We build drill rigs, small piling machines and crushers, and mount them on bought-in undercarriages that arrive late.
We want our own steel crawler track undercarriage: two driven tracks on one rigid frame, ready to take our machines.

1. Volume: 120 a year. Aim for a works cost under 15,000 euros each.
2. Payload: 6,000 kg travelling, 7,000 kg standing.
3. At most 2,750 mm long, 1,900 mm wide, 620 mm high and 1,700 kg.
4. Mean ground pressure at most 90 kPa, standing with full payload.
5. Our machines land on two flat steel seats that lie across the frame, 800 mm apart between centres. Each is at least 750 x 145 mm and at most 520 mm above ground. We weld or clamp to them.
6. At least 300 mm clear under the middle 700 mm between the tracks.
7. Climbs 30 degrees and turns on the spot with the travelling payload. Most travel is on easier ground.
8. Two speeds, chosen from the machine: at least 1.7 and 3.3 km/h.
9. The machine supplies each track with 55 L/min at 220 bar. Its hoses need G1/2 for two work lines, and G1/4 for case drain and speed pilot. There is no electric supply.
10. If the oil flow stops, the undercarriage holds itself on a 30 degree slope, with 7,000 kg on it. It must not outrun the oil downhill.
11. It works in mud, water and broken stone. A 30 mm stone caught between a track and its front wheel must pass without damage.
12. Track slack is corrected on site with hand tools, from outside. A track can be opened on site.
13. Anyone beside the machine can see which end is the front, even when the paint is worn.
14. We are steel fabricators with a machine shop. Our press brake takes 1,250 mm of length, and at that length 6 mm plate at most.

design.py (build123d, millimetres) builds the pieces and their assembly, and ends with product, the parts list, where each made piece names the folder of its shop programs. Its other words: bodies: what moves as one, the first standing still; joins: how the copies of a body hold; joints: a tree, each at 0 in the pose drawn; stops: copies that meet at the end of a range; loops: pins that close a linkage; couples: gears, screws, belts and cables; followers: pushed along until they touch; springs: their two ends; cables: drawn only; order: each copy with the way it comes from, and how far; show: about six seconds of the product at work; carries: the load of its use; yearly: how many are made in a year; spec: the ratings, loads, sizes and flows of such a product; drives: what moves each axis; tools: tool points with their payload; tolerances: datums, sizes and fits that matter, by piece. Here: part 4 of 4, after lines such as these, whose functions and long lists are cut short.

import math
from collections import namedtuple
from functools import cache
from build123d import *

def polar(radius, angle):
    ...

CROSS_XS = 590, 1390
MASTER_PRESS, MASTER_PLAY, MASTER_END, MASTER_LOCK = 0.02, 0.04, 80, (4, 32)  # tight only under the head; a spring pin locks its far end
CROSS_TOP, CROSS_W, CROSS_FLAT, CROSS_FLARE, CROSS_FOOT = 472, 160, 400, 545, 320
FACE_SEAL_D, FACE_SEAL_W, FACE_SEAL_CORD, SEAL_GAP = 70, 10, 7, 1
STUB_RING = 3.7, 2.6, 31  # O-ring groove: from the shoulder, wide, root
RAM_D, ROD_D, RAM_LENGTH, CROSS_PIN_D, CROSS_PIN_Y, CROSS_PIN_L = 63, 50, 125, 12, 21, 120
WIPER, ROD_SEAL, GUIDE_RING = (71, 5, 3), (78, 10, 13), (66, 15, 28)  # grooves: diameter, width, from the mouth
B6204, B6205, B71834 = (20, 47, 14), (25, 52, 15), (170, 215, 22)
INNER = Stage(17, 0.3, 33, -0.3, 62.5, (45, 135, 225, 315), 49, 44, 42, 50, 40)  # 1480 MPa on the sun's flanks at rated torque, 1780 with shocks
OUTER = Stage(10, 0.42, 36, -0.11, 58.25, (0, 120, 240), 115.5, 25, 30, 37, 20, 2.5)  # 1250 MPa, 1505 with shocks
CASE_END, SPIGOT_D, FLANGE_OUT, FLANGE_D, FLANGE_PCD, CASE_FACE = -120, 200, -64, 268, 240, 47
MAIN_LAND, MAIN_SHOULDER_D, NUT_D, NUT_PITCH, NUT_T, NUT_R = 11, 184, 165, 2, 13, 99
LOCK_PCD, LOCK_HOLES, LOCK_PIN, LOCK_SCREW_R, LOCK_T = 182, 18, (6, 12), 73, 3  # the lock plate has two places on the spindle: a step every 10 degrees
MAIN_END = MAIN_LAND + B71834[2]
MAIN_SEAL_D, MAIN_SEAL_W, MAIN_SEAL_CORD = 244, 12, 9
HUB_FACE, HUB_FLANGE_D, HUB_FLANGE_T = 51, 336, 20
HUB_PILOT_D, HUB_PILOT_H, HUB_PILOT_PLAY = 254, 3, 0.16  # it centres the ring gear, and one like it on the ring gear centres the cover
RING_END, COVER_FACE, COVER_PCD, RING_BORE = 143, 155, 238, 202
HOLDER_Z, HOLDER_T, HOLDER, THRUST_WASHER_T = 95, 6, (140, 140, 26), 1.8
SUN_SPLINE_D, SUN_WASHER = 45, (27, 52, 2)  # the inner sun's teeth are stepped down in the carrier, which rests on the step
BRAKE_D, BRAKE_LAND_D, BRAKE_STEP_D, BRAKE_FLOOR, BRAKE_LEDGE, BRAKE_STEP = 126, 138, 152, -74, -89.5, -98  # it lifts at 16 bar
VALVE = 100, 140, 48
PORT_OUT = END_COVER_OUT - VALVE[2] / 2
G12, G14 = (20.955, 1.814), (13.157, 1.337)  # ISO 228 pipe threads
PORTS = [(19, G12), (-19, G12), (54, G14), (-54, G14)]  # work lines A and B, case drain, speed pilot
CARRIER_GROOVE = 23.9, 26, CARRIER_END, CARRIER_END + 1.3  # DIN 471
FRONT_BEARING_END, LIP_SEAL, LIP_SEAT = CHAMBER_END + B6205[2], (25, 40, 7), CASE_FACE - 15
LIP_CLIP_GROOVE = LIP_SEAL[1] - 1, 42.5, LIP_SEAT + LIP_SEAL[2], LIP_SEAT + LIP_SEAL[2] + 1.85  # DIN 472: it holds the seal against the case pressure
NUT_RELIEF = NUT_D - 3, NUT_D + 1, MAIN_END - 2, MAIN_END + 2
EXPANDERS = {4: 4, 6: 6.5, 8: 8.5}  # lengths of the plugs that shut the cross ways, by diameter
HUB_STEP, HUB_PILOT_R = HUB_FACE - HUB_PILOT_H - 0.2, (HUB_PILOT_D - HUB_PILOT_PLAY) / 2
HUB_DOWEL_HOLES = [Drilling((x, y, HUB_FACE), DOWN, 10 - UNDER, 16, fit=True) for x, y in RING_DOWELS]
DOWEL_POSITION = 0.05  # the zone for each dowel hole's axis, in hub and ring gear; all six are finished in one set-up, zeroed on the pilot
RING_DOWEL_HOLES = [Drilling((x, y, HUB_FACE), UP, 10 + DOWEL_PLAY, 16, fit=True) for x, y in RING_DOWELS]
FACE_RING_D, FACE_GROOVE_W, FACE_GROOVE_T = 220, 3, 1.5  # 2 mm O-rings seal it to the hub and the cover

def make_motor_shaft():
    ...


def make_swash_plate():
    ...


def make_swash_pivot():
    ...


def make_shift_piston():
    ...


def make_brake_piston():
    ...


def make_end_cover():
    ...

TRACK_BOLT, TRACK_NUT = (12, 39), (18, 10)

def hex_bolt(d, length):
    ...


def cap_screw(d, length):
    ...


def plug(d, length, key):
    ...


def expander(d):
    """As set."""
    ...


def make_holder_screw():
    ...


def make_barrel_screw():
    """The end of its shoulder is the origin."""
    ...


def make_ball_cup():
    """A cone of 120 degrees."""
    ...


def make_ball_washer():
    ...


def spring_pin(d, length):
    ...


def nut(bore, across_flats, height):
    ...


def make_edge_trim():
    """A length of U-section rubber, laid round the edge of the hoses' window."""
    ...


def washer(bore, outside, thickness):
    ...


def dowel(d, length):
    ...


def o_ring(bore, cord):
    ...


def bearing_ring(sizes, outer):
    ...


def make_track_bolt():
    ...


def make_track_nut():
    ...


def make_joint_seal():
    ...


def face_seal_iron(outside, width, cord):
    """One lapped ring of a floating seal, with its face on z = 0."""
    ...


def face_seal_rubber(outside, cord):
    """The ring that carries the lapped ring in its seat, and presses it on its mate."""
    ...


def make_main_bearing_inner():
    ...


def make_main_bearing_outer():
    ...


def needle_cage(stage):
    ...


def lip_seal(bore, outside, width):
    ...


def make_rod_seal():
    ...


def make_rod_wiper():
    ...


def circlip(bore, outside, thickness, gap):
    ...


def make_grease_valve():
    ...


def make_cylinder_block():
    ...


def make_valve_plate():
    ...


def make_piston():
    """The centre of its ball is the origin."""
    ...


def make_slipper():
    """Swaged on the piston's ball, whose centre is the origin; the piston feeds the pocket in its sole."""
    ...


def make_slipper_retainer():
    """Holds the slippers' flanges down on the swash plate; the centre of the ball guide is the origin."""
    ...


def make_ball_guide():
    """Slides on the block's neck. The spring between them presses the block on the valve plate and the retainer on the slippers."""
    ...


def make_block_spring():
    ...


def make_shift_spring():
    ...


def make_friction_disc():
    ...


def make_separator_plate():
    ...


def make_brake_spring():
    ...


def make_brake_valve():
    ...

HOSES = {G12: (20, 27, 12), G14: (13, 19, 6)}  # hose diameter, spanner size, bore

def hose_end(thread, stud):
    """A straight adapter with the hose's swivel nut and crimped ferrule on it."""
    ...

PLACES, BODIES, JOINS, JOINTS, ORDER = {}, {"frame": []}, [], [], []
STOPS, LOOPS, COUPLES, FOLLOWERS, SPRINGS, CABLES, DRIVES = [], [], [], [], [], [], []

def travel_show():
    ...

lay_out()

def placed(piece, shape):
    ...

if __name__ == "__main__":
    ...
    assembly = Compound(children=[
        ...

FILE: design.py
        *placed("Motor shaft", make_motor_shaft()),  # Motor shaft
        *placed("Swash plate", make_swash_plate()),  # Swash plate
        *placed("Swash pivot", make_swash_pivot()),  # Swash pivot
        *placed("Shift piston", make_shift_piston()),  # Shift piston
        *placed("Brake piston", make_brake_piston()),  # Brake piston
        *placed("End cover", make_end_cover()),  # End cover
        *placed("Track bolt", make_track_bolt()),  # Track bolt
        *placed("Track nut", make_track_nut()),  # Track nut
        *placed("Joint seal", make_joint_seal()),  # Joint seal
        *placed("Master pin lock", spring_pin(*MASTER_LOCK)),  # Master pin lock
        *placed("Floating seal iron", face_seal_iron(FACE_SEAL_D, FACE_SEAL_W, FACE_SEAL_CORD)),  # Floating seal iron
        *placed("Floating seal rubber", face_seal_rubber(FACE_SEAL_D, FACE_SEAL_CORD)),  # Floating seal rubber
        *placed("Shaft O-ring", o_ring(STUB_RING[2] - 0.5, 2)),  # Shaft O-ring
        *placed("Oil plug", plug(12, 10, 6)),  # Oil plug
        *placed("Roller washer", washer(17, 30, 3)),  # Roller washer
        *placed("Roller bolt", hex_bolt(16, 40)),  # Roller bolt
        *placed("Cover bolt", hex_bolt(10, 20)),  # Cover bolt
        *placed("Weld nut", nut(10, 17, 8)),  # Weld nut
        *placed("Idler pin", dowel(6, 60)),  # Idler pin
        *placed("Yoke screw", cap_screw(14, 70)),  # Yoke screw
        *placed("Cross pin", dowel(CROSS_PIN_D, CROSS_PIN_L - 20)),  # Cross pin
        *placed("Rod seal", make_rod_seal()),  # Rod seal
        *placed("Rod wiper", make_rod_wiper()),  # Rod wiper
        *placed("Rod guide ring", circlip(RAM_D, *GUIDE_RING[:2], 2)),  # Rod guide ring
        *placed("Ball washer", make_ball_washer()),  # Ball washer
        *placed("Ball cup", make_ball_cup()),  # Ball cup
        *placed("Grease valve", make_grease_valve()),  # Grease valve
        *placed("Bonded seal", washer(14.7, 22, 1.5)),  # Bonded seal
        *placed("Barrel screw", make_barrel_screw()),  # Barrel screw
        *placed("Bearing 6205 inner", bearing_ring(B6205, False)),  # Bearing 6205 inner
        *placed("Bearing 6205 outer", bearing_ring(B6205, True)),  # Bearing 6205 outer
        *placed("Bearing 6204 inner", bearing_ring(B6204, False)),  # Bearing 6204 inner
        *placed("Bearing 6204 outer", bearing_ring(B6204, True)),  # Bearing 6204 outer
        *placed("Circlip", circlip(CARRIER_GROOVE[0], 30, 1.2, 3)),  # Circlip
        *placed("Carrier oil plug", plug(12, 10, 6)),  # Carrier oil plug
        *placed("Carrier set screw", plug(10, 20, 5)),  # Carrier set screw
        *placed("Cylinder block", make_cylinder_block()),  # Cylinder block
        *placed("Valve plate", make_valve_plate()),  # Valve plate
        *placed("Piston", make_piston()),  # Piston
        *placed("Slipper", make_slipper()),  # Slipper
        *placed("Slipper retainer", make_slipper_retainer()),  # Slipper retainer
        *placed("Ball guide", make_ball_guide()),  # Ball guide
        *placed("Block spring", make_block_spring()),  # Block spring
        *placed("Shift spring", make_shift_spring()),  # Shift spring
        *placed("Motor shaft seal", lip_seal(*LIP_SEAL)),  # Motor shaft seal
        *placed("Seal circlip", circlip(34.7, LIP_CLIP_GROOVE[1], 1.75, 7)),  # Seal circlip
        *placed("Separator plate", make_separator_plate()),  # Separator plate
        *placed("Friction disc", make_friction_disc()),  # Friction disc
        *placed("Brake spring", make_brake_spring()),  # Brake spring
        *placed("O-ring 218", o_ring(FACE_RING_D - 2, 2)),  # O-ring 218
        *placed("O-ring 184", o_ring(MAIN_SHOULDER_D, 2)),  # O-ring 184
        *placed("O-ring 148", o_ring(BRAKE_STEP_D - 4.5, 2.5)),  # O-ring 148
        *placed("O-ring 134", o_ring(BRAKE_LAND_D - 4.5, 2.5)),  # O-ring 134
        *placed("O-ring 48", o_ring(B6205[1] - 4.5, 2.5)),  # O-ring 48
        *placed("O-ring 15", o_ring(15, 2)),  # O-ring 15
        *placed("O-ring 8", o_ring(8, 2)),  # O-ring 8
        *placed("Brake valve", make_brake_valve()),  # Brake valve
        *placed("Valve plate pin", dowel(5, 10)),  # Valve plate pin
        *placed("End cover screw", cap_screw(12, 30)),  # End cover screw
        *placed("Valve screw", cap_screw(10, 60)),  # Valve screw
        *placed("Pilot way plug", plug(14, 10, 7)),  # Pilot way plug
        *placed("Expander 4", expander(4)),  # Expander 4
        *placed("Expander 6", expander(6)),  # Expander 6
        *placed("Expander 8", expander(8)),  # Expander 8
        *placed("Main seal iron", face_seal_iron(MAIN_SEAL_D, MAIN_SEAL_W, MAIN_SEAL_CORD)),  # Main seal iron
        *placed("Main seal rubber", face_seal_rubber(MAIN_SEAL_D, MAIN_SEAL_CORD)),  # Main seal rubber
        *placed("Main bearing inner", make_main_bearing_inner()),  # Main bearing inner
        *placed("Main bearing outer", make_main_bearing_outer()),  # Main bearing outer
        *placed("Lock screw", cap_screw(8, 16)),  # Lock screw
        *placed("Lock pin", spring_pin(*LOCK_PIN)),  # Lock pin
        *placed("Holder screw", make_holder_screw()),  # Holder screw
        *placed("Inner needle cage", needle_cage(INNER)),  # Inner needle cage
        *placed("Outer needle cage", needle_cage(OUTER)),  # Outer needle cage
        *placed("Inner thrust washer", washer(INNER.race + 0.2, 58, THRUST_WASHER_T)),  # Inner thrust washer
        *placed("Outer thrust washer", washer(OUTER.race + 0.2, 46, 1.4)),  # Outer thrust washer
        *placed("Sun thrust washer", washer(*SUN_WASHER)),  # Sun thrust washer
        *placed("Ring dowel", dowel(10, 30)),  # Ring dowel
        *placed("Cover screw", cap_screw(8, 110)),  # Cover screw
        *placed("Gear oil plug", plug(20, 10, 10)),  # Gear oil plug
        *placed("Flange screw", cap_screw(14, 35)),  # Flange screw
        *placed("Sprocket bolt", hex_bolt(14, 35)),  # Sprocket bolt
        *placed("Work line end", hose_end(G12, 14)),  # Work line end
        *placed("Pilot line end", hose_end(G14, 12)),  # Pilot line end
        *placed("Work line bulkhead", hose_end(G12, 32)),  # Work line bulkhead
        *placed("Pilot line bulkhead", hose_end(G14, 28)),  # Pilot line bulkhead
        *placed("Work line nut", nut(G12[0], HOSES[G12][1], 8)),  # Work line nut
        *placed("Pilot line nut", nut(G14[0], HOSES[G14][1], 6)),  # Pilot line nut
        *placed("Edge trim", make_edge_trim()),  # Edge trim
    ])

S235, S355, C45, ALLOY, CASE = "mild steel S235", "structural steel S355", "steel C45", "alloy steel 42CrMo4", "case-hardening steel 16MnCr5"
IRON, BRONZE, SPRING, BEARING_STEEL = "ductile iron", "phosphor bronze", "spring steel", "bearing steel 100Cr6"
GREY, BLACK, TEAL, YELLOW = "#505255 paint", "#1c1c1e paint", "#47707a paint", "#cdbb80 zinc steel"
DARK, BRIGHT, CHROME = "blackened steel", "bright steel", "chrome"
MOTOR = "hydraulic axial piston motor, rotating group 43.7 mL, 220 bar, 153 N m, 2420 rpm"
PISTON_UNIT = "piston 17 mm with swaged hydrostatic slipper, for the 43.7 mL rotating group"
MAIN_BEARING = "angular contact ball bearing 71834, 170 x 215 x 22"


def made(name, material, finish, **more):
    return {name: {"folder": name.lower().replace(" ", "_"), "material": material, "finish": finish, **more}}


def standard(name, finish=BRIGHT):
    return {"bought": name, "finish": finish}


def bought(name, grams, finish=BRIGHT, material="steel", **more):
    return {"bought": name, "grams": grams, "finish": finish, "material": material, **more}


def thread(male, d, pitch, start, end):
    return {"male": male, "d": d, "pitch": pitch, "from": [0, 0, start], "to": [0, 0, end]}


def dowelled(holes, pilot_r):
    """Close positions for those holes, from the joint face of hub and ring gear and from its pilot."""
    return {"datums": [[*polar(COVER_PCD / 2, 7.5), HUB_FACE], [pilot_r, 0, HUB_FACE - HUB_PILOT_H / 2]],
            "features": [{"at": list(Vector(hole.at) + Vector(hole.along) * hole.depth / 2), "position": DOWEL_POSITION} for hole in holes]}


product = {
    "name": "Steel crawler track undercarriage, 6 t",
    "yearly": 120,
    "pieces": {
        **made("Right beam", S355, GREY),
        **made("Left beam", S355, GREY),
        **made("Fork", S355, GREY),
        **made("Fork collar", S355, GREY),
        **made("Chevron plate", S355, GREY),
        **made("Guide bar", S355, GREY),
        **made("Bulkhead", S355, GREY),
        **made("Rear diaphragm", S355, GREY),
        **made("Front diaphragm", S355, GREY),
        **made("Roller saddle", S355, GREY),
        **made("End plate", S355, GREY),
        **made("Motor plate", S355, GREY),
        **made("Motor rib", S355, GREY),
        **made("Motor guard", S355, GREY),
        **made("Cover lug", S355, GREY),
        **made("Carrier bracket", S355, GREY),
        **made("Cross top", S355, GREY),
        **made("Cross web", S355, GREY),
        **made("Cross bottom", S355, GREY),
        **made("Cross knee", S355, GREY),
        **made("Port plate", S355, GREY),
        **made("Motor cover", S235, TEAL),
        **made("Grease cover", S235, GREY),
        **made("Right link", ALLOY, BLACK),
        **made("Left link", ALLOY, BLACK),
        **made("Track pin", ALLOY, DARK),
        **made("Master pin", ALLOY, DARK),
        **made("Track bushing", CASE, DARK),
        **made("Shoe", ALLOY, BLACK),
        **made("Sprocket", ALLOY, BLACK),
        **made("Roller half", ALLOY, BLACK),
        **made("Roller shaft", C45, BRIGHT),
        **made("Roller bush", BRONZE, BRONZE),
        **made("Roller collar", C45, BLACK),
        **made("Roller shim", S235, DARK),
        **made("Idler", ALLOY, BLACK),
        **made("Idler shaft", ALLOY, BRIGHT),
        **made("Idler bush", BRONZE, BRONZE),
        **made("Slide block", C45, BLACK),
        **made("Yoke", C45, BLACK),
        **made("Tension rod", ALLOY, CHROME),
        **made("Reaction plate", C45, BLACK),
        **made("Recoil spring", SPRING, BLACK),
        **made("Grease barrel", C45, BLACK),
        **made("Carrier shell", C45, BLACK),
        **made("Carrier shaft", ALLOY, DARK),
        **made("Carrier cap", C45, BLACK),
        **made("Spindle", ALLOY, BLACK, threads=[thread(True, NUT_D, NUT_PITCH, CASE_FACE, NUT_RELIEF[3])]),
        **made("Seal carrier", C45, BLACK),
        **made("Hub", IRON, BLACK),
        **made("Ring nut", C45, BRIGHT, threads=[thread(False, NUT_D, NUT_PITCH, MAIN_END, MAIN_END + NUT_T)]),
        **made("Lock plate", S355, BRIGHT),
        **made("Ring gear", ALLOY, BLACK),
        **made("Drive cover", IRON, BLACK),
        **made("Thrust plate", BRONZE, BRONZE),
        **made("Inner planet", CASE, BRIGHT),
        **made("Outer planet", CASE, BRIGHT),
        **made("Inner sun", CASE, BRIGHT),
        **made("Sun shaft", CASE, BRIGHT),
        **made("Planet carrier", ALLOY, BRIGHT),
        **made("Planet pin", CASE, BRIGHT),
        **made("Planet race", CASE, BRIGHT),
        **made("Post holder", S355, BRIGHT),
        **made("Motor shaft", ALLOY, BRIGHT),
        **made("Swash plate", ALLOY, BRIGHT),
        **made("Swash pivot", ALLOY, BRIGHT),
        **made("Shift piston", ALLOY, BRIGHT),
        **made("Brake piston", C45, BRIGHT),
        **made("End cover", IRON, BLACK),
        "Track bolt": bought("track shoe bolt M12x1.5x39, class 12.9", 48, BLACK, threads=[thread(True, 12, 1.5, -10, -TRACK_BOLT[1])]),
        "Track nut": bought("square track nut M12x1.5, class 12", 17, BLACK, threads=[thread(False, 12, 1.5, 0, TRACK_NUT[1])]),
        "Joint seal": bought("track link seal 24 x 36 x 4.5, polyurethane", 3, "black rubber", "TPU"),
        "Master pin lock": bought("slotted spring pin ISO 8752 4 x 32, heavy duty", 2, DARK, SPRING),
        "Floating seal iron": bought("floating face seal 52 x 70, lapped ring", 46, material="cast iron"),
        "Floating seal rubber": bought("toric ring 56 x 7 for a floating face seal", 9, "black rubber", "rubber NBR"),
        "Shaft O-ring": standard("ORING 30.5x2", "black rubber"),
        "Oil plug": bought("taper screw plug DIN906 M12x1.5", 7, threads=[thread(True, 12, 1.5, 0, -10)]),
        "Roller washer": standard("ISO7089 M16", YELLOW),
        "Roller bolt": standard("ISO4017 M16x40", YELLOW),
        "Cover bolt": standard("ISO4017 M10x20", YELLOW),
        "Weld nut": bought("hexagon weld nut DIN 929 M10", 10, GREY, S235, threads=[thread(False, 10, 1.5, 0, 8)]),
        "Idler pin": standard("ISO2338 6x60"),
        "Yoke screw": standard("ISO4762 M14x70", DARK),
        "Cross pin": bought("hardened dowel pin 12 m6 x 100, ISO 8734", 88, material=BEARING_STEEL),
        "Rod seal": bought("hydraulic rod seal 63 x 78 x 10, polyurethane u-cup, 400 bar", 17, "blue plastic", "TPU"),
        "Rod wiper": bought("rod wiper 63 x 71 x 5, polyurethane", 5, "blue plastic", "TPU"),
        "Rod guide ring": bought("split rod guide ring 63 x 66 x 15", 11, "black plastic", "acetal (POM)", flexible=True),
        "Ball washer": bought("spherical washer DIN 6319 C 31, hardened", 120, DARK),
        "Ball cup": bought("conical seat DIN 6319 D 35, hardened", 125, DARK),
        "Grease valve": bought("track adjuster grease valve M14x1.5 with DIN 71412 nipple, 500 bar", 95, "zinc steel",
                               threads=[thread(True, 14, 1.5, -2, -16)]),
        "Bonded seal": bought("bonded seal M14, 14.7 x 22 x 1.5, nitrile, 400 bar", 2, "zinc steel"),
        "Barrel screw": bought("shoulder screw 12 x 55, M10, ISO 7379, 12.9", 75, DARK, threads=[thread(True, 10, 1.5, 0, -15)]),
        "Bearing 6205 inner": standard("BEARING 6205"),
        "Bearing 6205 outer": standard("BEARING 6205"),
        "Bearing 6204 inner": standard("BEARING 6204"),
        "Bearing 6204 outer": standard("BEARING 6204"),
        "Circlip": bought("external circlip DIN 471 25 x 1.2", 2, DARK, "spring steel", flexible=True),
        "Carrier oil plug": bought("taper screw plug DIN906 M12x1.5", 7, BLACK, threads=[thread(True, 12, 1.5, 0, -10)]),
        "Carrier set screw": standard("ISO4026 M10x20", DARK),
        "Cylinder block": bought(MOTOR, 1850),
        "Valve plate": bought(MOTOR, 120, BRONZE),
        "Piston": bought(PISTON_UNIT, 68),
        "Slipper": bought(PISTON_UNIT, 30, BRONZE, BRONZE),
        "Slipper retainer": bought("slipper retainer plate for the 43.7 mL rotating group", 55),
        "Ball guide": bought("ball guide for the 43.7 mL rotating group", 33),
        "Block spring": bought("crest-to-crest wave spring 36.6 x 42, 24 free, 15 fitted, 300 N", 15, DARK, SPRING),
        "Shift spring": bought("compression spring 1.2 x 9.8, 32 free, 18 fitted, 3 N/mm", 2, DARK, SPRING),
        "Motor shaft seal": bought("rotary shaft seal 25 x 40 x 7, type A, fkm, 10 bar", 10, "black rubber", "rubber FKM"),
        "Seal circlip": bought("bore circlip DIN 472 40 x 1.75, groove 42.5 x 1.85", 5, DARK, SPRING, flexible=True),
        "Separator plate": bought("brake separator plate 101 x 126 x 1.2", 42),
        "Friction disc": bought("wet brake friction disc 92 x 122 x 1.6, sintered lining", 62, BRONZE),
        "Brake spring": bought("disc spring 150 x 104 x 2.5, 6.5 free, 4.5 fitted, 5 kN", 180, DARK, "spring steel"),
        "O-ring 218": standard("ORING 218x2", "black rubber"),
        "O-ring 184": standard("ORING 184x2", "black rubber"),
        "O-ring 148": standard("ORING 147.5x2.5", "black rubber"),
        "O-ring 134": standard("ORING 133.5x2.5", "black rubber"),
        "O-ring 48": standard("ORING 47.5x2.5", "black rubber"),
        "O-ring 15": standard("ORING 15x2", "black rubber"),
        "O-ring 8": standard("ORING 8x2", "black rubber"),
        "Brake valve": bought("counterbalance valve with brake shuttle, 30 bar brake reducing valve and two-speed spool, 55 L/min, 250 bar", 4400, BLACK, IRON, threads=[
            {"male": False, "d": d, "pitch": pitch, "from": [VALVE[0] / 2, y, PORT_OUT], "to": [VALVE[0] / 2 - 16, y, PORT_OUT]} for y, (d, pitch) in PORTS]),
        "Valve plate pin": standard("ISO2338 5x10"),
        "End cover screw": standard("ISO4762 M12x30", DARK),
        "Valve screw": standard("ISO4762 M10x60", DARK),
        "Pilot way plug": bought("taper screw plug DIN906 M14x1.5", 9, threads=[thread(True, 14, 1.5, 0, -10)]),
        **{f"Expander {d}": bought(f"ball expander sealing plug {d} x {length}, 345 bar", round(d * d * length / 170, 1)) for d, length in EXPANDERS.items()},
        "Main seal iron": bought("floating face seal 222 x 244, lapped ring", 240, material="cast iron"),
        "Main seal rubber": bought("toric ring 226 x 9 for a floating face seal", 58, "black rubber", "rubber NBR"),
        "Main bearing inner": bought(MAIN_BEARING, 930, material=BEARING_STEEL),
        "Main bearing outer": bought(MAIN_BEARING, 670, material=BEARING_STEEL),
        "Lock screw": standard("ISO4762 M8x16", DARK),
        "Lock pin": bought("slotted spring pin ISO 8752 6 x 12, heavy duty", 1.6, DARK, SPRING),
        "Holder screw": standard("ISO10642 M8x20", DARK),
        "Inner needle cage": bought("needle roller and cage bearings K42 x 50 x 20, two side by side", 106, material=BEARING_STEEL),
        "Outer needle cage": bought("needle roller and cage bearing K30 x 37 x 20", 34, material=BEARING_STEEL),
        "Inner thrust washer": bought("thrust washer 42 x 58 x 1.8, bronze", 20, BRONZE, BRONZE),
        "Outer thrust washer": bought("thrust washer 30 x 46 x 1.4, bronze", 12, BRONZE, BRONZE),
        "Sun thrust washer": bought("thrust washer 27 x 52 x 2, bronze", 27, BRONZE, BRONZE),
        "Ring dowel": bought("hardened dowel pin 10 m6 x 30, ISO 8734", 18, material=BEARING_STEEL),
        "Cover screw": standard("ISO4762 M8x110", BLACK),
        "Gear oil plug": bought("taper screw plug DIN906 M20x1.5", 19, BLACK, threads=[thread(True, 20, 1.5, 0, -10)]),
        "Flange screw": standard("ISO4762 M14x35", DARK),
        "Sprocket bolt": standard("ISO4017 M14x35", "zinc steel"),
        "Work line end": bought("hose end DN12 with sealed G1/2 adapter, 275 bar", 190, "zinc steel", threads=[thread(True, *G12, -2, -14)]),
        "Pilot line end": bought("hose end DN6 with sealed G1/4 adapter, 400 bar", 80, "zinc steel", threads=[thread(True, *G14, -2, -12)]),
        "Work line bulkhead": bought("hose end DN12 with G1/2 bulkhead adapter, 275 bar", 220, "zinc steel", threads=[thread(True, *G12, 0, -32)]),
        "Pilot line bulkhead": bought("hose end DN6 with G1/4 bulkhead adapter, 400 bar", 90, "zinc steel", threads=[thread(True, *G14, 0, -28)]),
        "Work line nut": bought("bulkhead lock nut G1/2", 19, "zinc steel", threads=[thread(False, *G12, 0, 8)]),
        "Pilot line nut": bought("bulkhead lock nut G1/4", 9, "zinc steel", threads=[thread(False, *G14, 0, 6)]),
        "Edge trim": bought("edge protector strip for 20 mm plate, 320 long", 26, "black rubber", "rubber NBR"),
    },
    "bodies": BODIES,
    "joins": JOINS,  # screws and set screws go in with threadlocker, taper plugs with sealant
    "joints": JOINTS,
    "stops": STOPS,
    "loops": LOOPS,
    "couples": COUPLES,
    "followers": FOLLOWERS,
    "springs": SPRINGS,
    "drives": DRIVES,
    "tools": [{"on": f"Cross top-{k + 1}", "at": [x, 0, CROSS_TOP], "payload_kg": 3000} for k, x in enumerate(CROSS_XS)],
    # There are no electrics. The host machine's pump supplies each drive with 55 L/min at 220 bar, at the port plates under the rear cross member.
    # Work lines A and B, DN12, 275 bar: port plate to brake valve, and through the end cover and the valve plate to the pistons.
    # Case drain, DN6: motor chamber to the host's tank. Speed pilot, DN6: to the speed spool, which feeds the shift piston.
    # The shuttle in the brake valve feeds the brake piston through a reducing valve set to 30 bar; when the host's stop cuts the flow, the spring closes the brake.
    "cables": CABLES,
    "order": ORDER,
    "tolerances": {"Hub": dowelled(HUB_DOWEL_HOLES, HUB_PILOT_R), "Ring gear": dowelled(RING_DOWEL_HOLES, HUB_PILOT_D / 2)},
    "show": travel_show(),
    "carries": [{"on": ["Cross top-1", "Cross top-2"], "newtons": 68700}],  # 7000 kg standing
    "spec": {"size": [2467, 1700, 549], "grams": 1350000, "mates": [["Work line bulkhead-1", "G1/2"], ["Pilot line bulkhead-1", "G1/4"]],
             "loads": [{"in": "Grease barrel-1", "bar": 340}]},
}
